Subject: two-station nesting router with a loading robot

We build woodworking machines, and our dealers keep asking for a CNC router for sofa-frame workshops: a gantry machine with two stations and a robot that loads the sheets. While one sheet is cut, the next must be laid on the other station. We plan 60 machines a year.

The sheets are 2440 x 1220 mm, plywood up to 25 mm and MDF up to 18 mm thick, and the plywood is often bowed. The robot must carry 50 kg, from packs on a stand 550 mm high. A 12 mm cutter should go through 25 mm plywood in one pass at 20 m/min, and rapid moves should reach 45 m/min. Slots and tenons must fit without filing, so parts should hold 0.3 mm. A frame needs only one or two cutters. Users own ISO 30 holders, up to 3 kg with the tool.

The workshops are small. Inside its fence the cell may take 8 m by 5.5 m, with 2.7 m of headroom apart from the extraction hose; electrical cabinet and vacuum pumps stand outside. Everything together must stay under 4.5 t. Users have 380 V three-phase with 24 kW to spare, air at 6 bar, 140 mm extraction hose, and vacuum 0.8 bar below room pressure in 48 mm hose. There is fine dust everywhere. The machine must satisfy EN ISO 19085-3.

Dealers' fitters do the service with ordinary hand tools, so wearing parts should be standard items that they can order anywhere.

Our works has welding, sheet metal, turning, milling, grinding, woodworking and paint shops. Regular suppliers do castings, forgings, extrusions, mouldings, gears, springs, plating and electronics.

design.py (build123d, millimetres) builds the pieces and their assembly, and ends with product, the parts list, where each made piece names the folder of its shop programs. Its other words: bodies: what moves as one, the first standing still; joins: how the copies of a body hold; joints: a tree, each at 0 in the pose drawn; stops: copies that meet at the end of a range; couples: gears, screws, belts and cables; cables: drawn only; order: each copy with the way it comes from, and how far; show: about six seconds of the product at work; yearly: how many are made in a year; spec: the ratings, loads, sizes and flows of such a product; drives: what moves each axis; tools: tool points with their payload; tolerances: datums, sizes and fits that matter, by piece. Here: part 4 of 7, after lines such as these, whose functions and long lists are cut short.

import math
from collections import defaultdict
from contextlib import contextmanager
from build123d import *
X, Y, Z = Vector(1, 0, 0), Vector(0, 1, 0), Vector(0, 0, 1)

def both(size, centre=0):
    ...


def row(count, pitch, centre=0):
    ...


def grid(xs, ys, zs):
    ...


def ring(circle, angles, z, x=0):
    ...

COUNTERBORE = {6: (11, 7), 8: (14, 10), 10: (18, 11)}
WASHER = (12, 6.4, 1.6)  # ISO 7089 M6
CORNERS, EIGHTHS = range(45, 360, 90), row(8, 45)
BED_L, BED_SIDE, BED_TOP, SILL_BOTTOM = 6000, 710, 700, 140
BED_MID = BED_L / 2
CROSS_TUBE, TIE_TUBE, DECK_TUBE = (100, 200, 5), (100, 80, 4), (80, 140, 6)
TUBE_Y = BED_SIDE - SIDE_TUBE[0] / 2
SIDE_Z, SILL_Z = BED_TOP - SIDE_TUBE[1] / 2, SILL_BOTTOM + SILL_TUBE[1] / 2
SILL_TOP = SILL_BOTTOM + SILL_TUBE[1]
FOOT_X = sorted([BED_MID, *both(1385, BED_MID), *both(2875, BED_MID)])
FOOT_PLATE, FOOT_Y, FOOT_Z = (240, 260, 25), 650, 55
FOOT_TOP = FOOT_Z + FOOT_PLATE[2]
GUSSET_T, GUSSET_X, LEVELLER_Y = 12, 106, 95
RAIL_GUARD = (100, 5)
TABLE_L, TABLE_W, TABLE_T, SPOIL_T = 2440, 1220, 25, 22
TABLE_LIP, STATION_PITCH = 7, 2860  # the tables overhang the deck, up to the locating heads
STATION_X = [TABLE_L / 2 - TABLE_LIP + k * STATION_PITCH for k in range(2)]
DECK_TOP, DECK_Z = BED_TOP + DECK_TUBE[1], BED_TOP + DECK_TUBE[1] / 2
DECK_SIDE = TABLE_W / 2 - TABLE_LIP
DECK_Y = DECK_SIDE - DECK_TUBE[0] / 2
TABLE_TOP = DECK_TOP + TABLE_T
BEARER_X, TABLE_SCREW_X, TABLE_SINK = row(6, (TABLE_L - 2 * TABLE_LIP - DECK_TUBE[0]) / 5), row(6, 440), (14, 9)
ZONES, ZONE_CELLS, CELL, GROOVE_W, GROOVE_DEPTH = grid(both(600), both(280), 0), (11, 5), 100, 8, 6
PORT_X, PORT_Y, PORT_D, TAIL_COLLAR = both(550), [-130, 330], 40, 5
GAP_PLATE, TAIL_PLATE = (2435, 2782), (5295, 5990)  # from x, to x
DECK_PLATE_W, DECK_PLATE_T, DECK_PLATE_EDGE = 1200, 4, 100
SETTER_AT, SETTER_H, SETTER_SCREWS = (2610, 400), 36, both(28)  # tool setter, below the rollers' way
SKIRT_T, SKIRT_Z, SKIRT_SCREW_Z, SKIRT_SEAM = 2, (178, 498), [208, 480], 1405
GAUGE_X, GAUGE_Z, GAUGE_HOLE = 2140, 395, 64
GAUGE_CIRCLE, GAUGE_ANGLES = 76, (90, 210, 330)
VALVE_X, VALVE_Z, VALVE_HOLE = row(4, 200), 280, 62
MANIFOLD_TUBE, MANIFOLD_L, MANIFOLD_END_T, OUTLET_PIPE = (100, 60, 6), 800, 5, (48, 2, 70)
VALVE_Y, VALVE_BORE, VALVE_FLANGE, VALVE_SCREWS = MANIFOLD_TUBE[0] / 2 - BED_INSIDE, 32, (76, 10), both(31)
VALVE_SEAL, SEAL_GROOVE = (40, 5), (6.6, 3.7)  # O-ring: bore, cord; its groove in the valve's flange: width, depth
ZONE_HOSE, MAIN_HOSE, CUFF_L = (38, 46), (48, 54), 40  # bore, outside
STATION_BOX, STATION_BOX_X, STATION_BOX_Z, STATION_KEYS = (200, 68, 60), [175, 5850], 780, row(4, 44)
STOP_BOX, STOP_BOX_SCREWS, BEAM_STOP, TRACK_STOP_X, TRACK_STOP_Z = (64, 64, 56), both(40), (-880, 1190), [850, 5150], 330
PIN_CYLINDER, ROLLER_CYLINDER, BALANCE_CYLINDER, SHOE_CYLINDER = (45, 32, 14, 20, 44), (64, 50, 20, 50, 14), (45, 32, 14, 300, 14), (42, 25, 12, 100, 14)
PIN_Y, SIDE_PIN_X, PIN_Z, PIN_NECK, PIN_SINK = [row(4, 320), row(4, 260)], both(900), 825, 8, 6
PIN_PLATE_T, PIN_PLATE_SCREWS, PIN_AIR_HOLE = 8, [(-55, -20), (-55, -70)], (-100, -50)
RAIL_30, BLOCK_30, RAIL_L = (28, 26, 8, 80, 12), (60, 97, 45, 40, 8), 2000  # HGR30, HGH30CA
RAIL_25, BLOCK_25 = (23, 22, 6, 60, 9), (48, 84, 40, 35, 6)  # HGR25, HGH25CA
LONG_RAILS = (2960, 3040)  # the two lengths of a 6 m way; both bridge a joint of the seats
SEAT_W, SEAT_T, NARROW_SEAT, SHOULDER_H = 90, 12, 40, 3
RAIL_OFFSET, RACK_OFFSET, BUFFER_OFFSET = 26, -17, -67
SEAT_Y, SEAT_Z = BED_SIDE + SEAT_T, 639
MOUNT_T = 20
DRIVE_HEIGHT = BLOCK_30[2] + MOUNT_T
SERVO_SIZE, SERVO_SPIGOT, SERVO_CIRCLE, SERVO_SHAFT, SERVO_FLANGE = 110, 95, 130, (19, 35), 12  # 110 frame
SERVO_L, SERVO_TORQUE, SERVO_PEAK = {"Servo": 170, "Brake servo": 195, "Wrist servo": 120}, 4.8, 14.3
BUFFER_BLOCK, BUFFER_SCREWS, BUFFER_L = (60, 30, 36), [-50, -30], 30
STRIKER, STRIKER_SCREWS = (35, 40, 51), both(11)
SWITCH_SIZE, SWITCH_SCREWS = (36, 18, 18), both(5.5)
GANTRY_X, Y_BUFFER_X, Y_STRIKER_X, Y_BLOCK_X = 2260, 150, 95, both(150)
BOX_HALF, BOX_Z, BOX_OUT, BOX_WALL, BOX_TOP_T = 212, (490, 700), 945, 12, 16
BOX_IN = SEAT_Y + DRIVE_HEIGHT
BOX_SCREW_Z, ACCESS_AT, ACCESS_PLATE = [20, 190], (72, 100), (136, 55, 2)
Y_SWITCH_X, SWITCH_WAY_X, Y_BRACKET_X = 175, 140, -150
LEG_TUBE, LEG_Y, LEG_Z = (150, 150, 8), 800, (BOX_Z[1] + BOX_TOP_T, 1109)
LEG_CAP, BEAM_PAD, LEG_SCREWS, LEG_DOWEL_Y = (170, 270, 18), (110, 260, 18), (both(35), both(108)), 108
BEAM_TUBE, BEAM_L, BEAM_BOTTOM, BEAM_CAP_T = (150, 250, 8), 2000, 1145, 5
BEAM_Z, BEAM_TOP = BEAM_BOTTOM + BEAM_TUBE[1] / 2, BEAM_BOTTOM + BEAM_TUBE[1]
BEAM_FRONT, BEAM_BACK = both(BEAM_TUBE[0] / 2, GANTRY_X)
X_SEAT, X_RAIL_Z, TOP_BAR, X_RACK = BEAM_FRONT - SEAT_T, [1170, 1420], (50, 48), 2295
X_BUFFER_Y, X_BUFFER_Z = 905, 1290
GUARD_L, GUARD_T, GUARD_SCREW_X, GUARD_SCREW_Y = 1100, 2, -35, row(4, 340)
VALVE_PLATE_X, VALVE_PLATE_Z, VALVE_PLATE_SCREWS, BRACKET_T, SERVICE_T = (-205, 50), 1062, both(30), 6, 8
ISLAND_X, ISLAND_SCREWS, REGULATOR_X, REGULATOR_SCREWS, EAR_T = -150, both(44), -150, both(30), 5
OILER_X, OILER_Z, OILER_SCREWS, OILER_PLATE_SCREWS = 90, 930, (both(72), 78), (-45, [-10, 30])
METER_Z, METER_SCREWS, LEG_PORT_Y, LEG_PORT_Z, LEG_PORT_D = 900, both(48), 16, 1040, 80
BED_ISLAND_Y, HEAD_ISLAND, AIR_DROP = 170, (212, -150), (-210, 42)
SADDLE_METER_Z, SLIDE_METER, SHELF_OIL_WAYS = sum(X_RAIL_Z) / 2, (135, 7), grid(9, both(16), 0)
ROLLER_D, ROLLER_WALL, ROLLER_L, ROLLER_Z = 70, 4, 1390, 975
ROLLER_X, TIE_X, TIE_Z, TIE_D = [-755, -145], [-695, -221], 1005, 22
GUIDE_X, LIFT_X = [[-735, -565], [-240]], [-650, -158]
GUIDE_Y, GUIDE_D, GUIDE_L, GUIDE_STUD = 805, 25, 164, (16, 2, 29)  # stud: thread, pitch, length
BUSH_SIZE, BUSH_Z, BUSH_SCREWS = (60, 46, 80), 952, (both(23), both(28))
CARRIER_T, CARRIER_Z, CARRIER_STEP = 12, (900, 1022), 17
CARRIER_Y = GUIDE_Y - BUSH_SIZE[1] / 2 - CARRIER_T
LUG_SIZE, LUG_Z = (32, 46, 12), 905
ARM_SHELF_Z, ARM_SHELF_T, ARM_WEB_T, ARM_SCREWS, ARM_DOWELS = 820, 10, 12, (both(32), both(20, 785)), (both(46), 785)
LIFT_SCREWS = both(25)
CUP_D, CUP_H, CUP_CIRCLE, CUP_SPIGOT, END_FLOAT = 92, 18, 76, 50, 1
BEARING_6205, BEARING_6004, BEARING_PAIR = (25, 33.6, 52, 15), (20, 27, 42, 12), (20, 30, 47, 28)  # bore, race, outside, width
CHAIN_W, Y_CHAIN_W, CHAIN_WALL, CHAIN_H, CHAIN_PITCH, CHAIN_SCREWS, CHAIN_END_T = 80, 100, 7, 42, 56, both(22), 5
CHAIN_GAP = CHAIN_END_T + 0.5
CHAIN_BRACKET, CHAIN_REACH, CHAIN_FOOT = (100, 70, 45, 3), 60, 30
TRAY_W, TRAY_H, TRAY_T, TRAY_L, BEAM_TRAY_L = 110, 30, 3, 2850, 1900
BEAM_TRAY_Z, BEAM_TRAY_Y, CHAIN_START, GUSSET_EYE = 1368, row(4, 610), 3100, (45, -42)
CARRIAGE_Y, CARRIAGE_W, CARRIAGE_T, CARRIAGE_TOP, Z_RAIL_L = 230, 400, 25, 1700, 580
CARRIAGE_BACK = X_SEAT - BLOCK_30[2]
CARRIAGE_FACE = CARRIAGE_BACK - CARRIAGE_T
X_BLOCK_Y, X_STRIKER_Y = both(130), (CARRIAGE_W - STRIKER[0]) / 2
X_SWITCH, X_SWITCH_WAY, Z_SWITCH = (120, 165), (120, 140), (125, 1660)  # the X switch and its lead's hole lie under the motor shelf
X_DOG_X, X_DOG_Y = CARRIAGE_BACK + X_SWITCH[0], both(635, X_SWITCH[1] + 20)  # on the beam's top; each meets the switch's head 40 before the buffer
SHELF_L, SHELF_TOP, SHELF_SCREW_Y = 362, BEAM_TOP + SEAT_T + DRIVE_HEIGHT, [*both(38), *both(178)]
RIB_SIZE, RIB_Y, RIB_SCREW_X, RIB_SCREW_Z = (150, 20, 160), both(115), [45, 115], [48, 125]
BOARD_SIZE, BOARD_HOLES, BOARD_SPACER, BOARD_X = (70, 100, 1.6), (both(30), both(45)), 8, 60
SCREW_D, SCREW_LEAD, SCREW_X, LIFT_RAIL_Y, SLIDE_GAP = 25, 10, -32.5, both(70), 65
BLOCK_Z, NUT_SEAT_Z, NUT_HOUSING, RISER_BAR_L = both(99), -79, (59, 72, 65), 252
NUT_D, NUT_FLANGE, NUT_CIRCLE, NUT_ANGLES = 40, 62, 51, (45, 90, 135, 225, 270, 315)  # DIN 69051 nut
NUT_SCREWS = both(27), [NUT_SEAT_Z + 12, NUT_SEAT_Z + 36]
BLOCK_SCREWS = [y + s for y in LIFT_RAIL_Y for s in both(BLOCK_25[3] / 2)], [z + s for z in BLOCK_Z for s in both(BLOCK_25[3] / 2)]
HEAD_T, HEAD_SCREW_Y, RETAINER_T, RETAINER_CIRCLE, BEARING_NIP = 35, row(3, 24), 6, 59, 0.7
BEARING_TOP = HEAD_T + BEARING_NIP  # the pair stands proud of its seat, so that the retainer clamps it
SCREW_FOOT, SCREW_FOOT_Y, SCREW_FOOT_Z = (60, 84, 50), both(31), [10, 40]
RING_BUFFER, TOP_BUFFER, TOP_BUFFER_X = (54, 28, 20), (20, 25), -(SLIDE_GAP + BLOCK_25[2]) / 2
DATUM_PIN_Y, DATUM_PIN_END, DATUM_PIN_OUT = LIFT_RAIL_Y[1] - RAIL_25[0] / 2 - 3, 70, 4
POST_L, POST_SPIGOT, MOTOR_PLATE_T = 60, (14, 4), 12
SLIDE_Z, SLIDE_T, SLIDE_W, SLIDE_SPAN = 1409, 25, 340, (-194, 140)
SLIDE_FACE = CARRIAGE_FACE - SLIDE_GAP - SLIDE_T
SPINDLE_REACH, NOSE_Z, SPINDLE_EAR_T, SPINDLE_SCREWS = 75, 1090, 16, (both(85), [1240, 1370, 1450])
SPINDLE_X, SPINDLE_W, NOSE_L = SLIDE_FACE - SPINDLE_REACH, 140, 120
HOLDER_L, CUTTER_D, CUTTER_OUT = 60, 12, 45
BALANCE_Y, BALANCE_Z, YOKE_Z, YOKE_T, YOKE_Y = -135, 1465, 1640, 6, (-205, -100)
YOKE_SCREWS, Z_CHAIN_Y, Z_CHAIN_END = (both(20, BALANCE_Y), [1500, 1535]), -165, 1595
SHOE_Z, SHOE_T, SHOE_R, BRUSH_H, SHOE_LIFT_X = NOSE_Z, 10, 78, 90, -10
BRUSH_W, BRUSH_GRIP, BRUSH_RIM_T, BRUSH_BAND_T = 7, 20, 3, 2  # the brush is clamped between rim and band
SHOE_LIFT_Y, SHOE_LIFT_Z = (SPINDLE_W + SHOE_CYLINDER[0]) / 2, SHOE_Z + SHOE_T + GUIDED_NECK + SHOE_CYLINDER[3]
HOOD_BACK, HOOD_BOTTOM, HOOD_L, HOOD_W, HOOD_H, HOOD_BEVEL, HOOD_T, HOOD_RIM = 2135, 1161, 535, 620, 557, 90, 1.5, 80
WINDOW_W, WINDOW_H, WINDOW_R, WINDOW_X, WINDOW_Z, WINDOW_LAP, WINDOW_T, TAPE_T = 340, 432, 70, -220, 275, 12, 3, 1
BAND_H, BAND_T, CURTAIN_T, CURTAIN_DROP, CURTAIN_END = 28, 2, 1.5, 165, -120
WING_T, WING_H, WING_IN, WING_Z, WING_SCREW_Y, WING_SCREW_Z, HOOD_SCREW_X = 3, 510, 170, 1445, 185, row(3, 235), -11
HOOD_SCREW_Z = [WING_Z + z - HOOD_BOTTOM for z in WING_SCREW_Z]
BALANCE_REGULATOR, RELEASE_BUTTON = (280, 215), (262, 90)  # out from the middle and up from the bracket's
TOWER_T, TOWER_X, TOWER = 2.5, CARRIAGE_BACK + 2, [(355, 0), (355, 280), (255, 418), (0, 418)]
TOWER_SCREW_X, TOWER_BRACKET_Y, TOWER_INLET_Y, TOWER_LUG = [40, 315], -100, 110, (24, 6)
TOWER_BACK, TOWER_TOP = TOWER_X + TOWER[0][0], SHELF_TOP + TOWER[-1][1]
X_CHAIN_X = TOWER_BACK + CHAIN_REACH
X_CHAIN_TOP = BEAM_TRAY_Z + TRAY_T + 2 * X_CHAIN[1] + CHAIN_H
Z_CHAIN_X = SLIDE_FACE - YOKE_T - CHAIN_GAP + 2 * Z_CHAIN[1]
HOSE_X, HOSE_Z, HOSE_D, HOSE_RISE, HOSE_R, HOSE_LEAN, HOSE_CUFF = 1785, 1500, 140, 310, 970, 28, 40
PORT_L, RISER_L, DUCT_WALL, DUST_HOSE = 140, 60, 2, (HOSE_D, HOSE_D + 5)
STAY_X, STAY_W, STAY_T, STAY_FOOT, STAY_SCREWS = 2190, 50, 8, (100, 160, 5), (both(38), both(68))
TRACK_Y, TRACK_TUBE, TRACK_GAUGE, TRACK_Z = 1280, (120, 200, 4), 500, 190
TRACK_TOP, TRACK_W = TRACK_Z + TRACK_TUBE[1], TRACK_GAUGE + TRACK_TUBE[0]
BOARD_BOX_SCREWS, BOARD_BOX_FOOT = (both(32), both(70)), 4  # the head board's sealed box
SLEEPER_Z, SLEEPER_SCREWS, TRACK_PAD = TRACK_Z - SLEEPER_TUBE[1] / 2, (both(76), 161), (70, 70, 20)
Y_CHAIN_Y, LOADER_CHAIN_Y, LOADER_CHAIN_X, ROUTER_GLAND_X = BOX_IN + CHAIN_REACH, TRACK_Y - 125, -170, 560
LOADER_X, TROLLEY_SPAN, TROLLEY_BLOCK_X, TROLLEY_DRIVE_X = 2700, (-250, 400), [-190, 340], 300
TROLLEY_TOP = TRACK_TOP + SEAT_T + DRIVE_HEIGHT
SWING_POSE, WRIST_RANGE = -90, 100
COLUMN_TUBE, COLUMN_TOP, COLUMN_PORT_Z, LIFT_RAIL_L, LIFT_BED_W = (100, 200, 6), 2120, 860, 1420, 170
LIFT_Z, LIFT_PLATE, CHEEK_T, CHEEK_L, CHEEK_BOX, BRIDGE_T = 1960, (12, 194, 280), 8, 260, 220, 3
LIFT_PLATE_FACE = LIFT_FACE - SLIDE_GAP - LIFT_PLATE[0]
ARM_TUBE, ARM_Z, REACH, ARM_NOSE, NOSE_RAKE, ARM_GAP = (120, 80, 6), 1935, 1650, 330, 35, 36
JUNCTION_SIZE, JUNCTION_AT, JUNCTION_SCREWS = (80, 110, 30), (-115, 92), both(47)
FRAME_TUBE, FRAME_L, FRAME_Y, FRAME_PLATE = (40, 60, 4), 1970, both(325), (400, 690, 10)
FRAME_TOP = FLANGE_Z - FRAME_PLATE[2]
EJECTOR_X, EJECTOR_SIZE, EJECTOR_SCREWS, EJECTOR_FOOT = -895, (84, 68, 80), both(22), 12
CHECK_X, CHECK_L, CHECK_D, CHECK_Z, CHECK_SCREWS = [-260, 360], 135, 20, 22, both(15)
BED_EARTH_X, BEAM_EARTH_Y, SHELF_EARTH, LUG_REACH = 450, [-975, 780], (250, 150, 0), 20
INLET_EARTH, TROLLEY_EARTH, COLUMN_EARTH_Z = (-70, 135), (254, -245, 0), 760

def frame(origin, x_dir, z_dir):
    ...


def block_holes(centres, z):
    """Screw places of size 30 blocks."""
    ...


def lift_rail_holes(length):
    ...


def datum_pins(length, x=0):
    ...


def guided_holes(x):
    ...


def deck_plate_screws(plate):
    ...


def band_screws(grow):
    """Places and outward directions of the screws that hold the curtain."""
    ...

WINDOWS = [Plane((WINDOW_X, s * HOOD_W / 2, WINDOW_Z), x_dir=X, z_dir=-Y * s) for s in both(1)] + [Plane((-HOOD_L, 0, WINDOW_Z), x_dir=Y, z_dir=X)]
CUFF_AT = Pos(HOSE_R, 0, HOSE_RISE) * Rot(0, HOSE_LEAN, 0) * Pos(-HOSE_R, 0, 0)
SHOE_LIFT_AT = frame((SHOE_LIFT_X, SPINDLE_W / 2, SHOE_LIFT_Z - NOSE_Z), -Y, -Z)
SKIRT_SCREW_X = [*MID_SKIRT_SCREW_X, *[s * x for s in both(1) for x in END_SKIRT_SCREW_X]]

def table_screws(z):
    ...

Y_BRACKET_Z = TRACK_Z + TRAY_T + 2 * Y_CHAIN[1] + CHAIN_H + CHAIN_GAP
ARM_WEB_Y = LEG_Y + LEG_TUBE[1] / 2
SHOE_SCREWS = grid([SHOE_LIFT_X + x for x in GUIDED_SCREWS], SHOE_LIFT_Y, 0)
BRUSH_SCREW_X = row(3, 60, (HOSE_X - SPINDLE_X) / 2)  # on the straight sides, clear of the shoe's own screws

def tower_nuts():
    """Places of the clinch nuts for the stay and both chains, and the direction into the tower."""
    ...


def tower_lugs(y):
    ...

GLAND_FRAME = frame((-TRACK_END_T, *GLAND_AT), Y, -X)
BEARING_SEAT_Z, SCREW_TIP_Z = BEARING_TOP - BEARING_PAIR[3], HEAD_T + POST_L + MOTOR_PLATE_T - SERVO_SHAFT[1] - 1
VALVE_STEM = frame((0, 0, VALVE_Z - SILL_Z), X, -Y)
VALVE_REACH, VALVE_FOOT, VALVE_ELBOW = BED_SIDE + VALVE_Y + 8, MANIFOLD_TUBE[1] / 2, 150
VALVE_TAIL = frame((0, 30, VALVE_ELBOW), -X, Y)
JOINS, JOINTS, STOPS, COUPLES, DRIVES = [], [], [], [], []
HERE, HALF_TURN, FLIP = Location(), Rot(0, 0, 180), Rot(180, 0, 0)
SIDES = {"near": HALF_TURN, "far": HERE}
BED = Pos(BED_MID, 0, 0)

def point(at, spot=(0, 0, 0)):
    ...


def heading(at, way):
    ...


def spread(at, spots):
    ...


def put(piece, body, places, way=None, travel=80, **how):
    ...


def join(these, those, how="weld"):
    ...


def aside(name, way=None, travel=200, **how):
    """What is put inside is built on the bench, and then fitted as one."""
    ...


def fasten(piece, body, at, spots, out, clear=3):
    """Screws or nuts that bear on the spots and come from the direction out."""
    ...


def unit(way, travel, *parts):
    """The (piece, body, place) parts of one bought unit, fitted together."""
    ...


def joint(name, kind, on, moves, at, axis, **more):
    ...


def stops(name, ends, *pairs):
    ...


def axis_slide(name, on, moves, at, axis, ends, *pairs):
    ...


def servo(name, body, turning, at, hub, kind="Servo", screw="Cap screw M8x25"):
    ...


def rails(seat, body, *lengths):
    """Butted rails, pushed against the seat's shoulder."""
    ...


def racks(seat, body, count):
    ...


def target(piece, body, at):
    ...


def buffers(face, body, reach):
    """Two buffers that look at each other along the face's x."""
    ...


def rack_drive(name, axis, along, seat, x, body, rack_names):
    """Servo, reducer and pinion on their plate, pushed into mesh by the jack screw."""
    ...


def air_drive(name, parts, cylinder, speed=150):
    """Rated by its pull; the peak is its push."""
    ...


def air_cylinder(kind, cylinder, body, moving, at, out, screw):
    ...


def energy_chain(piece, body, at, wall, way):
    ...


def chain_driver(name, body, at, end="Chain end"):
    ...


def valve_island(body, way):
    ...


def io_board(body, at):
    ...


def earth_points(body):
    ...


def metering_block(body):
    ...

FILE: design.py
def stop_boxes(body):
    for at in STOP_BOXES[body]:
        unit(heading(at, Z), 80, ("Stop box", body, at), ("Stop box button", body, at * Pos(0, 0, STOP_BOX[2])))
        fasten("Button screw M5x12", body, at, grid(STOP_BOX_SCREWS, 0, 5), Z)


def clipped_hose(end, clip, body, tip, tail):
    """A hose's end, stretched over the tip of a tail, and the clip that squeezes it."""
    cuff = join(put(end, body, tip, heading(tip, Z), CUFF_L + 5), tail, "press")
    join(put(clip, body, tip * Pos(0, 0, -CUFF_L / 2), heading(tip, Z), CUFF_L), cuff, "clamp")


def bearing(size, turning, body, at, way):
    return unit(way, 60, (f"Bearing {size} inner", turning, at), (f"Bearing {size} outer", body, at))


def screw_axis(name, kind, top, length, slide_z, body, moving, speed, plate):
    """Rails, blocks, ball screw, bearings and brake servo of an upright axis, on its plate."""
    turning, mid, shaft_at, front = name + " screw", slide_z - top.position.Z, top * Pos(SCREW_X, 0, 0), heading(top, -X)
    nut_z, foot_z = mid + NUT_SEAT_Z + NUT_HOUSING[2], SCREW_FOOT[2] - length
    join(put("Dowel 6x16", body, [top * frame(spot, Y, X) for spot in datum_pins(length, -DATUM_PIN_OUT)], front), [plate], "press")
    put(kind + " rail", body, [top * frame((0, y, -length / 2), Z, -X) for y in LIFT_RAIL_Y], front)
    fasten("Cap screw M6x25", body, top, grid(RAIL_25[4] - RAIL_25[1], LIFT_RAIL_Y, [z - length / 2 for z in lift_rail_holes(length)]), -X)
    put("Guide block 25", moving, [top * frame((0, y, mid + z), Z, -X) for y in LIFT_RAIL_Y for z in BLOCK_Z], Z, 460)
    with aside(name + " screw set", front):
        shaft, nut = unit(None, 0, (kind + " ball screw", turning, shaft_at), (kind + " ball nut", moving, shaft_at * Pos(0, 0, nut_z)))
        housing, = put("Nut housing", moving, shaft_at * Pos(0, 0, mid + NUT_SEAT_Z), -Z, length)
        fasten("Cap screw M6x25", moving, shaft_at, ring(NUT_CIRCLE, NUT_ANGLES, nut_z + 10), Z)
        with aside(name + " tail", -Z):
            tail = put("Tail housing", body, shaft_at * Pos(0, 0, -length))
            lower = join(put("Ring buffer", body, shaft_at * Pos(0, 0, foot_z), Z, 20), tail, "glue")
        inner, _ = bearing("6004", turning, body, shaft_at * Pos(0, 0, 4 - length), -Z)
        join([inner], [shaft], "press")
        put("Thrust housing", body, shaft_at, Z)
        bearing("7204", turning, body, shaft_at * Pos(0, 0, BEARING_SEAT_Z), Z)
        put("Bearing retainer", body, shaft_at * Pos(0, 0, BEARING_TOP), Z)
        fasten("Cap screw M5x16", body, shaft_at, ring(RETAINER_CIRCLE, CORNERS, BEARING_TOP + RETAINER_T), Z)
        put("Shaft nut", turning, shaft_at * Pos(0, 0, BEARING_TOP), Z)
        upper = fasten("Top buffer", body, top, grid(TOP_BUFFER_X, LIFT_RAIL_Y, 0), -Z)
    fasten("Cap screw M8x50", body, top, grid(CARRIAGE_T / 2, HEAD_SCREW_Y, HEAD_T), Z)
    fasten("Cap screw M8x65", body, top, grid(COUNTERBORE[8][1] - SCREW_FOOT[0], SCREW_FOOT_Y, [z - length for z in SCREW_FOOT_Z]), -X)
    coupling = join(put("Coupling", turning, shaft_at * Pos(0, 0, SCREW_TIP_Z), Z), [shaft], "clamp")
    put("Motor post", body, spread(shaft_at, ring(SERVO_CIRCLE, CORNERS, HEAD_T)), Z)
    put("Motor plate", body, shaft_at * Pos(0, 0, HEAD_T + POST_L), Z)
    motor = servo(name, body, turning, shaft_at * Pos(0, 0, HEAD_T + POST_L + MOTOR_PLATE_T) * Rot(0, 0, 90 * (kind == "Z")), coupling[0], "Brake servo", "Cap screw M8x100")
    bars = put("Riser bar", moving, spread(top, grid(-SLIDE_GAP, LIFT_RAIL_Y, mid)), front)
    ends = [foot_z + RING_BUFFER[2] - mid - NUT_SEAT_Z, -TOP_BUFFER[1] - mid - RISER_BAR_L / 2]
    axis_slide(name, body, moving, point(top, (0, 0, mid)), Z, ends, (housing, lower[0]), (bars[0], upper[0]))
    COUPLES.append({"follows": turning, "drive": name, "ratio": -360 / SCREW_LEAD, "between": [shaft, nut], "unit": True})
    newtons = math.tau * 0.9 * 1000 / SCREW_LEAD
    DRIVES.append({"joint": name, "by": motor, "rated": round(SERVO_TORQUE * newtons), "peak": round(SERVO_PEAK * newtons), "speed": speed, "brake": True})


MOTORS, Y_GEAR = {}, {}
Y_SEATS = {side: BED * turn * frame((0, SEAT_Y, SEAT_Z), -X, Y) for side, turn in SIDES.items()}
Y_RUN = {"near": GANTRY_X - BED_MID, "far": BED_MID - GANTRY_X}
SIDE_PLATES = {side: seat * Pos(Y_RUN[side], 0, DRIVE_HEIGHT) for side, seat in Y_SEATS.items()}
Y_SWITCHES = {side: [at * Pos(0, BUFFER_OFFSET, -MOUNT_T) * end * Pos(Y_SWITCH_X, 0) * FLIP for end in (HALF_TURN, HERE)] for side, at in SIDE_PLATES.items()}

GANTRY, SADDLE, SLIDE = Pos(GANTRY_X, 0, 0), Pos(CARRIAGE_FACE, CARRIAGE_Y, 0), Pos(SLIDE_FACE, CARRIAGE_Y, 0)
NOSE, HOOD, TOWER_AT = Pos(SPINDLE_X, CARRIAGE_Y, NOSE_Z), Pos(HOOD_BACK, CARRIAGE_Y, HOOD_BOTTOM), Pos(TOWER_X, CARRIAGE_Y, SHELF_TOP)
LOADER, INLET = Pos(LOADER_X, TRACK_Y, 0), Pos(0, TRACK_Y, TRACK_Z)
COLUMN = LOADER * Rot(0, 0, SWING_POSE)
WRIST, AHEAD = COLUMN * Pos(-REACH, 0, 0), heading(COLUMN, -X)
GRIPPER = WRIST * Rot(0, 0, -SWING_POSE) * Pos(0, 0, FRAME_TOP)
RELEASES, CHECKS = ([GRIPPER * frame((x, y - FRAME_TUBE[0] / 2, -FRAME_TUBE[1] / 2), X, -Y) for x, y, _ in spots] for spots in (grid(EJECTOR_X, FRAME_Y, 0), grid(CHECK_X, FRAME_Y[0], 0)))
JUNCTION = COLUMN * frame((LIFT_PLATE_FACE, -ARM_TUBE[0] / 2 - CHEEK_T, ARM_Z), X, -Y) * Pos(*JUNCTION_AT)
MANIFOLDS = [Pos(x, VALVE_Y, SILL_Z) for x in both(GAUGE_X, BED_MID)]
OUTLETS = [at * frame(way * (MANIFOLD_L / 2 + MANIFOLD_END_T + OUTLET_PIPE[2]), Y, way) for at, way in zip(MANIFOLDS, (X, -X))]
TABLE_TAILS = [[Pos(station + x, y, DECK_TOP - TAIL_COLLAR) * FLIP for x, y, _ in grid(PORT_X, PORT_Y, 0)] for station in STATION_X]
GAUGES = [frame((x, -BED_SIDE - SKIRT_T, GAUGE_Z), X, -Y) for x in both(GAUGE_X, BED_MID)]
PINS = [Pos(x + TABLE_LIP - TABLE_L / 2, y, PIN_Z) for x, pins in zip(STATION_X, PIN_Y) for y in pins] + [Pos(at + x, DECK_SIDE, PIN_Z) * Rot(0, 0, -90) for at in STATION_X for x in SIDE_PIN_X]
OILER = GANTRY * Pos(OILER_X, -ARM_WEB_Y - SERVICE_T, OILER_Z)
METERS = {"gantry": GANTRY * frame((LEG_TUBE[0] / 2, -LEG_Y, METER_Z), Z, X), "carriage": SADDLE * frame((CARRIAGE_T, 0, SADDLE_METER_Z), Y, X),
          "slide": SLIDE * frame((0, SLIDE_METER[0], SLIDE_Z + SLIDE_METER[1]), Z, -X)}
STOP_BOXES = {"gantry": [frame((BEAM_BACK, *BEAM_STOP), Y, X)], "bed": [frame((x, TRACK_Y + TRACK_W / 2, TRACK_STOP_Z), -X, Y) for x in TRACK_STOP_X]}
REGULATOR_AT, RELEASE_AT = (SADDLE * frame((0, -out, WING_Z + up), Y, X) for out, up in (BALANCE_REGULATOR, RELEASE_BUTTON))
RISER_TIP = Pos(HOSE_X, CARRIAGE_Y, SHOE_Z + SHOE_T + RISER_L)
AIR_PLATE, SHELF = GANTRY * Pos(0, LEG_TUBE[1] / 2 - LEG_Y, VALVE_PLATE_Z), Pos(CARRIAGE_BACK, CARRIAGE_Y, SHELF_TOP)
ISLANDS = {"bed": Pos(BED_MID - CROSS_TUBE[0] / 2, BED_ISLAND_Y, BED_TOP - CROSS_TUBE[1] / 2) * Rot(0, 0, 90),
           "gantry": AIR_PLATE * Pos(ISLAND_X, SERVICE_T, 0), "carriage": SHELF * Pos(*HEAD_ISLAND) * Rot(90, 0, 0)}
X_CHAIN_AT = frame((X_CHAIN_X, 0, BEAM_TRAY_Z + TRAY_T), -Y, Z)
Z_CHAIN_AT = frame((Z_CHAIN_X, CARRIAGE_Y + Z_CHAIN_Y, TOWER_TOP + CHAIN_FOOT), Z, -X)
Y_CHAIN_AT, LOADER_CHAIN_AT = Pos(CHAIN_START, Y_CHAIN_Y, TRACK_Z + TRAY_T), Pos(BED_L - CHAIN_START, LOADER_CHAIN_Y, TRACK_Z + TRAY_T) * HALF_TURN
ROUTER_GLAND, LOADER_GLAND = frame((ROUTER_GLAND_X, Y_CHAIN_Y, TRACK_Z - TRAY_W / 2), X, Y), INLET * GLAND_FRAME
EARTHS = {"bed": [frame((BED_EARTH_X, BED_SIDE, SLEEPER_SCREWS[1]), X, Y), INLET * frame((0, *INLET_EARTH), Y, X)],
          "gantry": [frame((BEAM_BACK, y, BEAM_Z), way, X) for y, way in zip(BEAM_EARTH_Y, (-Z, Z))],
          "carriage": [SHELF * Pos(*SHELF_EARTH)], "trolley": [LOADER * Pos(0, 0, TROLLEY_TOP) * frame(TROLLEY_EARTH, Y, Z)],
          "column": [COLUMN * frame((COLUMN_TUBE[0] / 2, 0, COLUMN_EARTH_Z), Z, X)]}


def build_bed():
    """MAG welded in a fixture and stress relieved."""
    # All seats of a weldment are milled in one clamping on a planer mill; the programs cut them 2 m at a time
    sills = put("Near sill", "bed", BED * HALF_TURN * Pos(0, TUBE_Y, SILL_Z))
    ties = put("Sill tie", "bed", spread(HERE, grid(FOOT_X, 0, SILL_Z)), Y)
    sills += put("Far sill", "bed", BED * Pos(0, TUBE_Y, SILL_Z), Y)
    join(ties, sills)
    for k, (at, inward) in enumerate(zip(MANIFOLDS, (X, -X))):
        with aside(f"manifold {k + 1}", Y):
            tube = join(put("Manifold", "bed", at), sills[:1])
            ends = [join(put(piece, "bed", at * frame(way * MANIFOLD_L / 2, Y, way), way), tube) for piece, way in (("Manifold outlet", inward), ("Manifold cap", -inward))]
            join(put("Outlet pipe", "bed", OUTLETS[k] * Pos(0, 0, -OUTLET_PIPE[2]), inward), ends[0])
    tubes = []
    for sill_name, turn in zip(sills, SIDES.values()):
        feet = [Pos(x, 0, 0) * turn * Pos(0, FOOT_Y, 0) for x in FOOT_X]
        gussets = join(put("Foot gusset", "bed", [at * Pos(x, 0, FOOT_TOP) for at in feet for x in both(GUSSET_X)], -Z), [sill_name])
        webs = put("Foot web", "bed", [at * Pos(0, 40, FOOT_TOP) for at in feet], -Z)
        plates = put("Foot plate", "bed", [at * Pos(0, 0, FOOT_Z) for at in feet], -Z, 40)
        for k, plate in enumerate(plates):
            join([*gussets[2 * k:2 * k + 2], webs[k]], [plate])
        posts = join(put("Post", "bed", [Pos(x, 0, 0) * turn * Pos(0, TUBE_Y, SILL_TOP) for x in FOOT_X], Z), [sill_name])
        tubes += join(put("Side tube", "bed", BED * turn * Pos(0, TUBE_Y, SIDE_Z), Z), posts)
    join(put("Cross tube", "bed", spread(HERE, grid(FOOT_X, 0, BED_TOP - CROSS_TUBE[1] / 2)), Z, 220), tubes)
    decks = [join(put(piece, "bed", BED * Pos(0, y, DECK_Z), Z), [tube])[0] for piece, y, tube in zip(("Near deck tube", "Far deck tube"), both(DECK_Y), tubes)]
    join(put("Deck head", "bed", Pos(DECK_TUBE[0] / 2, 0, DECK_Z), -X, 100), decks)
    join(put("Deck tail", "bed", Pos(BED_L - DECK_TUBE[0] / 2, 0, DECK_Z) * HALF_TURN, X, 100), decks)
    join(put("Station bearer", "bed", Pos(STATION_X[1] + BEARER_X[0], 0, DECK_Z), Z, 160), decks)
    join(put("Bearer", "bed", [Pos(at + x, 0, DECK_Z) for at in STATION_X for x in BEARER_X[1:]], Z, 160), decks)
    for side, tube, deck in zip(SIDES, tubes, decks):
        join(put("Chip ledge", "bed", BED * SIDES[side] * Pos(0, DECK_SIDE + RAIL_GUARD[0] / 2, BED_TOP + 12), Z), [deck])
        for x in row(3, RAIL_L):
            join(put("Guide seat", "bed", Y_SEATS[side] * Pos(x, 0), heading(Y_SEATS[side], Z)), [tube])
    levellers = grid(FOOT_X, both(FOOT_Y + LEVELLER_Y), 0)
    put("Levelling foot", "bed", spread(HERE, levellers), -Z)
    put("Nut M20", "bed", spread(Pos(0, 0, FOOT_TOP), levellers), Z, 40)


def build_vacuum():
    for station, at in enumerate(MANIFOLDS):
        clipped_hose("Main hose end", "Main hose clip", "bed", OUTLETS[station], [f"Outlet pipe-{station + 1}"])
        for zone, x in enumerate(VALVE_X):
            name, opened, seat = f"zone {4 * station + zone + 1}", station == zone == 0, at * Pos(x, 0, 0)
            stem = seat * VALVE_STEM * Rot(0, 0, 270 if opened else 180)
            put("Valve seal", "bed", seat * Pos(0, 0, VALVE_FOOT + SEAL_GROOVE[1] / 2), Z, 40)
            valve = unit(Z, 40, ("Zone valve", "bed", seat), ("Valve plug", name, stem))
            fasten("Cap screw M6x20", "bed", seat, grid(VALVE_SCREWS, VALVE_SCREWS, VALVE_FOOT + VALVE_FLANGE[1]), Z, 150)  # with thread sealant
            clipped_hose("Zone hose end", "Zone hose clip", "bed", seat * VALVE_TAIL * Pos(0, 0, CUFF_L), valve[:1])
            ends = [-90, 0] if opened else [0, 90]
            joint(name, "hinge", "bed", name, stem.position, -Y, range=ends, holds_by=valve)
            stops(name, ends, valve, valve)


def build_pins():
    valve_island("bed", -X)
    join(fasten("Cable bush", "bed", HERE, grid(STATION_BOX_X, DECK_TUBE[0] - DECK_SIDE, STATION_BOX_Z), Y), ["Near deck tube-1"], "snap")
    for k, at in enumerate(PINS):
        name, stroke = f"pin {k + 1}", PIN_CYLINDER[3]
        with aside(name + " unit", Z):
            put("Pin bracket", "bed", at)
            parts = air_cylinder("Short", PIN_CYLINDER, "bed", name, at * Pos(-PIN_PLATE_T, 0, 0), 0, "Cap screw M5x50")
            rod = at * Pos(-PIN_PLATE_T - PIN_CYLINDER[0] / 2, 0, 0)
            put("Locating head", name, rod * Pos(0, 0, PIN_NECK), Z)
        fasten("Cap screw M6x16", "bed", at, [(-PIN_PLATE_T, y, z) for y, z in PIN_PLATE_SCREWS], -X)
        walls = [(0, -X)] + [(DECK_TUBE[0], X)] * (k > 0)  # the corner pin's hole opens into the mitre
        for x, out in walls:
            join(fasten("Cable bush", "bed", at, [(x, *PIN_AIR_HOLE)], out), [("Deck head-1", "Station bearer-1", "Far deck tube-1")[k // 4]], "snap")
        axis_slide(name, "bed", name, rod.position, Z, [0, stroke], parts, parts)
        air_drive(name, parts, PIN_CYLINDER)


def build_tables():
    for k, (x, tails) in enumerate(zip(STATION_X, TABLE_TAILS)):
        at = Pos(x, 0, TABLE_TOP)
        with aside(f"table {k + 1}", Z):
            table = put("Vacuum table", "bed", at)
            for tail in tails:
                clipped_hose("Zone hose end", "Zone hose clip", "bed", tail * Pos(0, 0, CUFF_L), join(put("Hose tail", "bed", tail, -Z), table, "glue"))
        fasten("Washer M6", "bed", at, table_screws(-TABLE_SINK[1]), Z)
        fasten("Cap screw M6x25", "bed", at, table_screws(WASHER[2] - TABLE_SINK[1]), Z)
        put("Zone gasket", "bed", spread(at * Pos(0, 0, -GROOVE_DEPTH), ZONES), Z)
        join(put("Spoilboard", "bed", at, Z), table, "rests")
    for piece, plate in (("Gap plate", GAP_PLATE), ("Tail plate", TAIL_PLATE)):
        put(piece, "bed", Pos(plate[0], 0, DECK_TOP), Z)
        fasten("Button screw M6x10", "bed", HERE, grid(deck_plate_screws(plate), both(DECK_Y), DECK_TOP + DECK_PLATE_T), Z)
    setter = Pos(*SETTER_AT, DECK_TOP + DECK_PLATE_T)
    put("Tool setter", "bed", setter, Z)
    fasten("Button screw M5x12", "bed", setter, grid(SETTER_SCREWS, 0, 6), Z)


def build_flanks():
    for (side, turn), s in zip(SIDES.items(), both(1)):
        seat, face = Y_SEATS[side], BED * Pos(0, s * (BED_SIDE + SKIRT_T / 2), SKIRT_Z[0])
        rails(seat * Pos(0, RAIL_OFFSET), "bed", *LONG_RAILS)
        Y_GEAR[side] = racks(seat, "bed", 6), buffers(seat * Pos(0, BUFFER_OFFSET, -SEAT_T), "bed", BED_MID - Y_BUFFER_X)
        put("Middle skirt", "bed", face, Y * s)
        ends = [face * end * Pos(GAUGE_X, 0, 0) for end in SIDES.values()]
        if side == "far":
            put("Plain skirt", "bed", ends, Y)
        else:
            for k, (end, gauge) in enumerate(zip(ends, GAUGES)):
                with aside(f"control skirt {k + 1}", -Y):
                    sheet = put("Control skirt", "bed", end)
                    join(fasten("Clinch nut M3", "bed", gauge, ring(GAUGE_CIRCLE, GAUGE_ANGLES, -SKIRT_T), -Z), sheet, "press")
        fasten("Button screw M6x10", "bed", BED * turn, grid(SKIRT_SCREW_X, BED_SIDE + SKIRT_T, SKIRT_SCREW_Z), Y)


def build_legs():
    for side, turn in SIDES.items():
        seat, plate_at, at = Y_SEATS[side], SIDE_PLATES[side], GANTRY * turn
        out, (rack_names, rubbers) = heading(at, Y), Y_GEAR[side]
        put("Guide block 30", "gantry", spread(plate_at, grid(Y_BLOCK_X, RAIL_OFFSET, -DRIVE_HEIGHT)), -X, 2500)
        with aside(side + " leg", out):
            plate = put("Side plate", "gantry", plate_at)
            walls = join(put("Box wall", "gantry", spread(at, grid(both(BOX_HALF - BOX_WALL / 2), BOX_IN, BOX_Z[0])), out), plate)
            top = join(put("Box top", "gantry", at * Pos(0, LEG_Y, BOX_Z[1]), Z), plate + walls)
            tube = join(put(side.title() + " leg", "gantry", Pos(point(at, (0, LEG_Y, LEG_Z[0]))), Z), top)
            join(put("Leg cap", "gantry", at * Pos(0, LEG_Y, LEG_Z[1]), Z), tube)
            strikers = put("Striker", "gantry", spread(plate_at, grid(both(Y_STRIKER_X), BUFFER_OFFSET, -MOUNT_T)), -out)
            fasten("Cap screw M8x35", "gantry", plate_at, grid(both(Y_STRIKER_X), [BUFFER_OFFSET + y for y in STRIKER_SCREWS], 0), Z)
            for switch in Y_SWITCHES[side]:
                put("Home switch", "gantry", switch, -out)
                fasten("Cap screw M3x25", "gantry", switch, grid(0, SWITCH_SCREWS, SWITCH_SIZE[2]), Z)
            if side == "far":
                chain_driver("Y chain driver", "gantry", Pos(GANTRY_X - Y_BRACKET_X, BOX_IN, Y_BRACKET_Z) * Rot(0, 0, 90), "Y chain end")
        fasten("Cap screw M8x30", "gantry", plate_at, block_holes(grid(Y_BLOCK_X, RAIL_OFFSET, 0), 0), Z)
        join(fasten("Leg bush", "gantry", GANTRY, [out * (LEG_Y + LEG_PORT_Y) + Vector(LEG_TUBE[0] / 2, 0, LEG_PORT_Z)], X), tube, "snap")
        rack_drive("Y " + side, "Y", X, seat, Y_RUN[side], "gantry", rack_names)
        for s in both(1):
            cover = at * frame((s * BOX_HALF, BOX_IN + ACCESS_AT[0], BOX_Z[0] + ACCESS_AT[1]), Y, X * s)
            put("Access plate", "gantry", cover, heading(cover, Z))
            fasten("Cap screw M12x16", "gantry", cover, [(0, 0, ACCESS_PLATE[2])], Z)
    reach = BED_MID - Y_BUFFER_X - BUFFER_L - Y_STRIKER_X - STRIKER[0] / 2
    axis_slide("Y", "bed", "gantry", (GANTRY_X, 0, SEAT_Z + RAIL_OFFSET), X, both(reach, BED_MID - GANTRY_X), *zip(strikers[::-1], rubbers[::-1]))
    energy_chain("Y chain", "bed", Y_CHAIN_AT, TRAY_T, X)


ROLLERS, ROLLER_LIFTS = ["front roller", "rear roller"], ["front press", "rear press"]


def build_outriggers():
    shelf_top = ARM_SHELF_Z + ARM_SHELF_T
    for (side, turn), s in zip(SIDES.items(), both(1)):
        with aside(side + " outrigger", Y * s):
            web = put("Outrigger web", "gantry", GANTRY * Pos(0, s * (ARM_WEB_Y + ARM_WEB_T / 2), shelf_top))
            join(put("Outrigger shelf", "gantry", GANTRY * Pos(0, s * GUIDE_Y, ARM_SHELF_Z + ARM_SHELF_T / 2) * (FLIP if s < 0 else HERE), -Y * s), web)  # stitched
            put("Guide rod", "gantry", spread(GANTRY, grid(GUIDE_X[0] + GUIDE_X[1], s * GUIDE_Y, shelf_top)), Z)
            fasten("Nut M16", "gantry", GANTRY, grid(GUIDE_X[0] + GUIDE_X[1], s * GUIDE_Y, ARM_SHELF_Z), -Z)
            for lift, x in zip(ROLLER_LIFTS, LIFT_X):
                at, stroke = GANTRY * Pos(x, s * GUIDE_Y, ARM_SHELF_Z) * turn * HALF_TURN, ROLLER_CYLINDER[3]
                parts = unit(-Z, 120, ("Roller cylinder", "gantry", at * Pos(ROLLER_CYLINDER[0] / 2, 0, 0)), ("Roller piston", lift, at * Pos(0, 0, stroke)))
                fasten("Cap screw M6x20", "gantry", at, grid(LIFT_SCREWS, LIFT_SCREWS, ARM_SHELF_T), Z)
                air_drive(lift, parts, ROLLER_CYLINDER)
                if s < 0:
                    axis_slide(lift, "gantry", lift, (GANTRY_X + x, 0, BUSH_Z), Z, [-stroke, 0], parts, parts)
        face = s * (ARM_WEB_Y + ARM_WEB_T)
        fasten("Cap screw M8x20", "gantry", GANTRY, grid(ARM_SCREWS[0], face, ARM_SCREWS[1]), Y * s)
        join(put("Dowel 10x20", "gantry", [GANTRY * frame(spot, X, -Y * s) for spot in grid(ARM_DOWELS[0], face, ARM_DOWELS[1])], Y * s), web, "press")


def build_roller(k):
    turning, lift, axis_at = ROLLERS[k], ROLLER_LIFTS[k], GANTRY * Pos(ROLLER_X[k], 0, ROLLER_Z)
    with aside(lift + " unit", Z, 140):
        tube = put("Press roller", turning, axis_at * Rot(90, 0, 0))
        journals = [join(put("Journal", turning, axis_at * frame(Y * s * ROLLER_L / 2, X, Y * s), Y * s), tube) for s in both(1)]
        for (side, turn), s, journal in zip(SIDES.items(), both(1), journals):
            cup = axis_at * frame(Y * s * CARRIER_Y, X, -Y * s)
            with aside(f"{side} end of {turning}", Y * s):
                plate = put(("Front carrier", "Rear carrier")[k], lift, axis_at * Pos(0, s * (CARRIER_Y + CARRIER_T / 2), 0))
                join(put("Lift lug", lift, GANTRY * Pos(LIFT_X[k], s * GUIDE_Y, LUG_Z), Y * s), plate)
                put("Roller housing", lift, cup, -Y * s)
                fasten("Cap screw M6x25", lift, cup, ring(CUP_CIRCLE, CORNERS, CUP_H), Z)
                inner, _ = bearing("6205", turning, lift, cup * Pos(0, 0, CUP_H - BEARING_6205[3]), -Y * s)
                join([inner], journal, "press")
                for x in GUIDE_X[k]:
                    at = GANTRY * Pos(x, s * GUIDE_Y, BUSH_Z) * turn
                    put("Linear bushing", lift, at, Y * s)
                    fasten("Cap screw M5x35", lift, at, grid(BUSH_SCREWS[0], 25 - BUSH_SIZE[1] / 2, BUSH_SCREWS[1]), Y)
        put("Tie bar", lift, GANTRY * Pos(TIE_X[k], 0, TIE_Z), Z)
        for s in both(1):
            fasten("Cap screw M8x25", lift, GANTRY, [(TIE_X[k], s * (CARRIER_Y + CARRIER_T), TIE_Z)], Y * s)
    fasten("Locking nut M10", lift, GANTRY, grid(LIFT_X[k], both(GUIDE_Y), LUG_Z + LUG_SIZE[2]), Z)
    joint(turning, "hinge", lift, turning, axis_at.position, Y)


def build_beam_and_carriage():
    rail_seats = [frame((X_SEAT, 0, z), Y, -X) for z in X_RAIL_Z]
    rack_seat = frame((X_RACK + RACK_OFFSET, 0, BEAM_TOP + SEAT_T), Y, Z)
    legs = [GANTRY * turn * Pos(0, LEG_Y, LEG_Z[1]) for turn in SIDES.values()]
    with aside("beam weldment", Z):
        beam = put("Beam", "gantry", GANTRY * Pos(0, 0, BEAM_Z))
        for s in both(1):
            join(put("Beam cap", "gantry", GANTRY * Pos(0, s * (BEAM_L + BEAM_CAP_T) / 2, BEAM_Z), Y * s), beam)
        pads = join(put("Beam pad", "gantry", [at * Pos(0, 0, LEG_CAP[2]) for at in legs], -Z), beam)
        join(put("Lower seat", "gantry", rail_seats[0], -X) + put("Upper seat", "gantry", rail_seats[1], Z), beam)
        join(put("Rack seat", "gantry", rack_seat * Pos(0, RACK_OFFSET), Z), beam)
        gussets = join(put("Tray gusset", "gantry", spread(HERE, grid(BEAM_BACK, BEAM_TRAY_Y, BEAM_TRAY_Z)), X), beam)
        join(put("Beam tray", "gantry", frame((X_CHAIN_X, 0, BEAM_TRAY_Z), -Y, Z), Z), gussets)
    for y, gusset in zip(BEAM_TRAY_Y[1:3], gussets[1:3]):
        join(fasten("Eye bush", "gantry", HERE, [(BEAM_BACK + GUSSET_EYE[0], y + BRACKET_T / 2, BEAM_TRAY_Z + GUSSET_EYE[1])], Y), [gusset], "snap")
    earth_points("gantry")
    stop_boxes("gantry")
    for at, pad_name in zip(legs, pads):
        fasten("Cap screw M12x35", "gantry", at, grid(*LEG_SCREWS, 0), -Z)
        join(put("Dowel 10x36", "gantry", at * Pos(0, LEG_DOWEL_Y, 0), -Z), [pad_name], "press")
    for seat in rail_seats:
        rails(seat, "gantry", RAIL_L)
    rack_names = racks(rack_seat, "gantry", 2)
    rubbers = buffers(frame((BEAM_FRONT, 0, X_BUFFER_Z), Y, -X), "gantry", X_BUFFER_Y)
    for y, s in zip(X_DOG_Y, both(1)):
        target("Switch dog", "gantry", frame((X_DOG_X, y, BEAM_TOP), -Y * s, Z))
    put("Roller guard", "gantry", GANTRY * Pos(GUARD_SCREW_X, 0, BEAM_BOTTOM), -X)
    fasten("Button screw M6x10", "gantry", GANTRY, grid(GUARD_SCREW_X, GUARD_SCREW_Y, BEAM_BOTTOM - GUARD_T), -Z, 130)

    put("Guide block 30", "carriage", [seat * Pos(CARRIAGE_Y + y, 0) for seat in rail_seats for y in X_BLOCK_Y], Y, 1000)
    with aside("saddle", path=[list(Z * 20), list(-X * 400)]):  # it comes in high, with the switch over the upper seat
        put("Motor shelf", "carriage", SHELF)
        put("Shelf rib", "carriage", spread(SHELF, grid(0, RIB_Y, 0)), Z)
        fasten("Cap screw M8x25", "carriage", SHELF, grid(RIB_SCREW_X, RIB_Y, COUNTERBORE[8][1] - MOUNT_T), -Z)
        put("Saddle plate", "carriage", SADDLE * Pos(0, 0, CARRIAGE_TOP), -X)
        fasten("Cap screw M8x30", "carriage", SADDLE * Pos(COUNTERBORE[8][1], 0, SHELF_TOP), grid(0, SHELF_SCREW_Y, -MOUNT_T / 2) + grid(0, RIB_Y, RIB_SCREW_Z), -X)
        strikers = put("Striker", "carriage", [SADDLE * frame((CARRIAGE_T, y, X_BUFFER_Z), Y, -X) for y in both(X_STRIKER_Y)], X)
        fasten("Cap screw M8x30", "carriage", SADDLE, grid(COUNTERBORE[8][1], both(X_STRIKER_Y), [X_BUFFER_Z + z for z in STRIKER_SCREWS]), -X)
        for switch in (SHELF * frame((*X_SWITCH, -MOUNT_T), Y, -Z), SADDLE * frame((0, *Z_SWITCH), -Y, -X)):
            put("Home switch", "carriage", switch, heading(switch, Z))
            fasten("Cap screw M3x25", "carriage", switch, grid(0, SWITCH_SCREWS, SWITCH_SIZE[2]), Z)
        board = SHELF * Pos(BOARD_X, 0, 0)
        io_board("carriage", board)
        seal, box = unit(Z, 80, ("Board seal", "carriage", board), ("Board box", "carriage", board * Pos(0, 0, TAPE_T)))
        join([seal], [box], "glue")
        fasten("Button screw M5x12", "carriage", board, grid(*BOARD_BOX_SCREWS, TAPE_T + BOARD_BOX_FOOT), Z)
        valve_island("carriage", Z)
        metering_block("carriage")
        earth_points("carriage")
    fasten("Cap screw M8x25", "carriage", SADDLE, [(COUNTERBORE[8][1], y, z) for y, z, _ in block_holes(grid(X_BLOCK_Y, X_RAIL_Z, 0), 0)], -X)
    axis_slide("X", "gantry", "carriage", (X_SEAT, CARRIAGE_Y, sum(X_RAIL_Z) / 2), Y, both(X_BUFFER_Y - BUFFER_L - CARRIAGE_W / 2, -CARRIAGE_Y), *zip(strikers, rubbers))
    rack_drive("X", "X", Y, rack_seat, CARRIAGE_Y, "carriage", rack_names)


def build_head():
    plate = SLIDE * Pos(0, 0, SLIDE_Z)
    screw_axis("Z", "Z", SADDLE * Pos(0, 0, CARRIAGE_TOP), Z_RAIL_L, SLIDE_Z, "carriage", "slide", 167, "Saddle plate-1")
    for piece, turn, s in zip(("Near hood bracket", "Hood bracket"), (FLIP, HERE), both(1)):
        with aside(piece.lower() + " unit", -X):
            angle = put(piece, "carriage", SADDLE * Pos(0, 0, WING_Z) * turn * Pos(0, WING_IN, 0))
            join(fasten("Clinch nut M5", "carriage", HOOD, grid(HOOD_SCREW_X, s * (HOOD_W / 2 - HOOD_T - WING_T), HOOD_SCREW_Z), -Y * s), angle, "press")
    fasten("Button screw M6x16", "carriage", SADDLE, grid(-WING_T, both(WING_SCREW_Y), [WING_Z + z for z in WING_SCREW_Z]), -X)
    for piece, at in (("Balance regulator", REGULATOR_AT), ("Release button", RELEASE_AT)):
        put(piece, "carriage", at, X, 40)
        fasten("Button nut", "carriage", at, [(0, 0, -WING_T)], -Z)
    air_cylinder("Balance", BALANCE_CYLINDER, "carriage", "slide", SADDLE * Pos(0, BALANCE_Y, BALANCE_Z), BALANCE_CYLINDER[3] / 2, "Cap screw M5x55")
    put("Spindle plate", "slide", plate, -X)
    fasten("Cap screw M6x50", "slide", plate, grid(COUNTERBORE[6][1], *BLOCK_SCREWS), -X)
    fasten("Cap screw M6x30", "slide", plate, grid(COUNTERBORE[6][1], *NUT_SCREWS), -X)
    with aside("yoke", Z):
        put("Balance yoke", "slide", SLIDE * Pos(0, BALANCE_Y, YOKE_Z))
        put("Chain end", "slide", SLIDE * frame((-YOKE_T, Z_CHAIN_Y, Z_CHAIN_END), Z, X), -X)
        fasten("Button screw M5x12", "slide", SLIDE, grid(0, [Z_CHAIN_Y + y for y in CHAIN_SCREWS], Z_CHAIN_END), X)
    fasten("Button screw M6x16", "slide", SLIDE, grid(-YOKE_T, *YOKE_SCREWS), -X)
    fasten("Locking nut M10", "slide", SADDLE, [(-BALANCE_CYLINDER[0] / 2, BALANCE_Y, YOKE_Z + YOKE_T)], Z)
    case, shaft = unit(-X, 80, ("Spindle", "slide", NOSE), ("Spindle shaft", "spindle", NOSE))
    fasten("Cap screw M8x30", "slide", SLIDE, grid(-SPINDLE_EAR_T, *SPINDLE_SCREWS), -X)
    joint("spindle", "hinge", "slide", "spindle", NOSE.position, Z)
    DRIVES.append({"joint": "spindle", "by": [case, shaft], "rated": 6.4, "peak": 7.6, "speed": 24000 * 6})

    metering_block("slide")
    shoe_at, lift_at, stroke = Pos(SPINDLE_X, CARRIAGE_Y, SHOE_Z), NOSE * SHOE_LIFT_AT, SHOE_CYLINDER[3]
    parts = unit(Y, 60, ("Shoe cylinder", "slide", lift_at), ("Shoe piston", "brush shoe", lift_at * Pos(-SHOE_CYLINDER[0] / 2, 0, stroke)))
    fasten("Cap screw M5x55", "slide", lift_at, guided_holes(-SHOE_CYLINDER[0]), -X)
    with aside("shoe", path=[[0, 0, -40], [-300, 0, 0]]):
        shoe = put("Dust shoe", "brush shoe", shoe_at)
        riser = join(put("Dust riser", "brush shoe", RISER_TIP * Pos(0, 0, -RISER_L), Z), shoe)  # TIG
        clipped_hose("Dust hose end", "Hose clip", "brush shoe", RISER_TIP, riser)
        join(put("Brush rim", "brush shoe", shoe_at, -Z), shoe)  # TIG
        put("Brush", "brush shoe", shoe_at, -Z)
        put("Brush band", "brush shoe", shoe_at, -Z, BRUSH_H + 10)
        for s in both(1):
            fasten("Cap screw M3x12", "brush shoe", shoe_at, grid(BRUSH_SCREW_X, s * (SHOE_R + BRUSH_BAND_T), -BRUSH_GRIP / 2), Y * s)
    fasten("Cap screw M8x20", "brush shoe", shoe_at, SHOE_SCREWS, -Z)
    axis_slide("shoe lift", "slide", "brush shoe", point(shoe_at, (SHOE_LIFT_X, SHOE_LIFT_Y, SHOE_LIFT_Z - SHOE_Z)), Z, [0, stroke], parts, parts)
    air_drive("shoe lift", parts, SHOE_CYLINDER)
    holder = join(put("Tool holder", "spindle", NOSE, -Z, 140), [shaft], "clamp")
    join(put("Cutter", "spindle", NOSE * Pos(0, 0, -HOLDER_L - CUTTER_OUT), -Z, 95), holder, "clamp")

def build_hood():
    with aside("tower", Z, 330):
        cover = put("Tower cover", "carriage", TOWER_AT)
        for spots, inward in tower_nuts():
            join(fasten("Clinch nut M5", "carriage", TOWER_AT, spots, inward), cover, "press")
        for s in both(1):
            join(put("Tower lug", "carriage", spread(TOWER_AT, tower_lugs(s * (CARRIAGE_W - TOWER_LUG[1]) / 2)), Y * s), cover)
        for s in both(1):
            put("Tower side", "carriage", TOWER_AT * Pos(0, s * (CARRIAGE_W + TOWER_T) / 2, 0), Y * s)
            fasten("Button screw M5x10", "carriage", TOWER_AT, tower_lugs(s * (CARRIAGE_W / 2 + TOWER_T)), Y * s)
    for s in both(1):
        fasten("Button screw M5x10", "carriage", TOWER_AT, grid(TOWER_SCREW_X, s * (CARRIAGE_W / 2 + TOWER_T), -MOUNT_T / 2), Y * s)
    chain_driver("X chain driver", "carriage", Pos(TOWER_BACK, CARRIAGE_Y + TOWER_BRACKET_Y, X_CHAIN_TOP + CHAIN_GAP))
    energy_chain("X chain", "gantry", X_CHAIN_AT, TRAY_T, -Y)
    foot = Pos(Z_CHAIN_X, CARRIAGE_Y + Z_CHAIN_Y, TOWER_TOP)
    put("Chain bracket", "carriage", foot, Z)
    fasten("Button screw M5x8", "carriage", foot, grid(CHAIN_FOOT, CHAIN_SCREWS, CHAIN_BRACKET[3]), Z)
    energy_chain("Z chain", "carriage", Z_CHAIN_AT, CHAIN_BRACKET[3], Z)

    hose_at, stay_at = Pos(HOSE_X, CARRIAGE_Y, HOSE_Z), Pos(STAY_X, CARRIAGE_Y, TOWER_TOP)
    with aside("dust duct", Z):
        base = put("Stay base", "carriage", stay_at)
        stay = join(put("Port stay", "carriage", stay_at * Pos(0, 0, STAY_FOOT[2]), Z), base)
        port = join(put("Dust port", "carriage", hose_at * CUFF_AT, -X), stay)
        clip = put("Hose clip", "carriage", hose_at * CUFF_AT * Pos(0, 0, HOSE_CUFF - 10), heading(CUFF_AT, -Z))
        join(put("Dust hose", "carriage", hose_at, heading(CUFF_AT, -Z)), port + clip, "clamp")
    fasten("Button screw M5x10", "carriage", stay_at, grid(*STAY_SCREWS, STAY_FOOT[2]), Z)

    with aside("hood shell", -X, 560):
        hood = put("Hood", "carriage", HOOD)
        join(put("Hood rim", "carriage", HOOD * Pos(0, 0, HOOD_H), Z), hood)
        for spots, out in band_screws(-HOOD_T):
            join(fasten("Clinch nut M5", "carriage", HOOD, spots, -out), hood, "press")
        for window in WINDOWS:
            tape = join(put("Glazing tape", "carriage", HOOD * window.offset(HOOD_T).location, window.z_dir), hood, "glue")
            join(put("Window", "carriage", HOOD * window.offset(HOOD_T + TAPE_T).location, window.z_dir), tape, "glue")
        put("Curtain", "carriage", HOOD, -Z)
        put("Curtain strip", "carriage", HOOD, -X, 560)
        for spots, out in band_screws(CURTAIN_T + BAND_T):
            fasten("Button screw M5x10", "carriage", HOOD, spots, out)
    for s in both(1):
        fasten("Button screw M5x8", "carriage", HOOD, grid(HOOD_SCREW_X, s * HOOD_W / 2, HOOD_SCREW_Z), Y * s)


def build_services():
    put("Air plate", "gantry", AIR_PLATE, -X)
    fasten("Button screw M6x16", "gantry", AIR_PLATE, grid(VALVE_PLATE_SCREWS, SERVICE_T, 0), Y)
    valve_island("gantry", -X)
    put("Filter regulator", "gantry", AIR_PLATE * Pos(REGULATOR_X, -25, 0), -Y)
    fasten("Button screw M5x10", "gantry", AIR_PLATE * Pos(REGULATOR_X, 0, 0), grid(REGULATOR_SCREWS, -EAR_T, 0), -Y)
    put("Oiler plate", "gantry", OILER * Pos(0, SERVICE_T, 0), -Y)
    fasten("Button screw M6x16", "gantry", OILER, grid(OILER_PLATE_SCREWS[0], 0, OILER_PLATE_SCREWS[1]), -Y)
    unit(-Y, 80, *[(piece, "gantry", OILER) for piece in ("Oil pump", "Oil timer", "Oil tank")])
    fasten("Button screw M6x12", "gantry", OILER, grid(OILER_SCREWS[0], -EAR_T, OILER_SCREWS[1]), -Y, 130)
    metering_block("gantry")
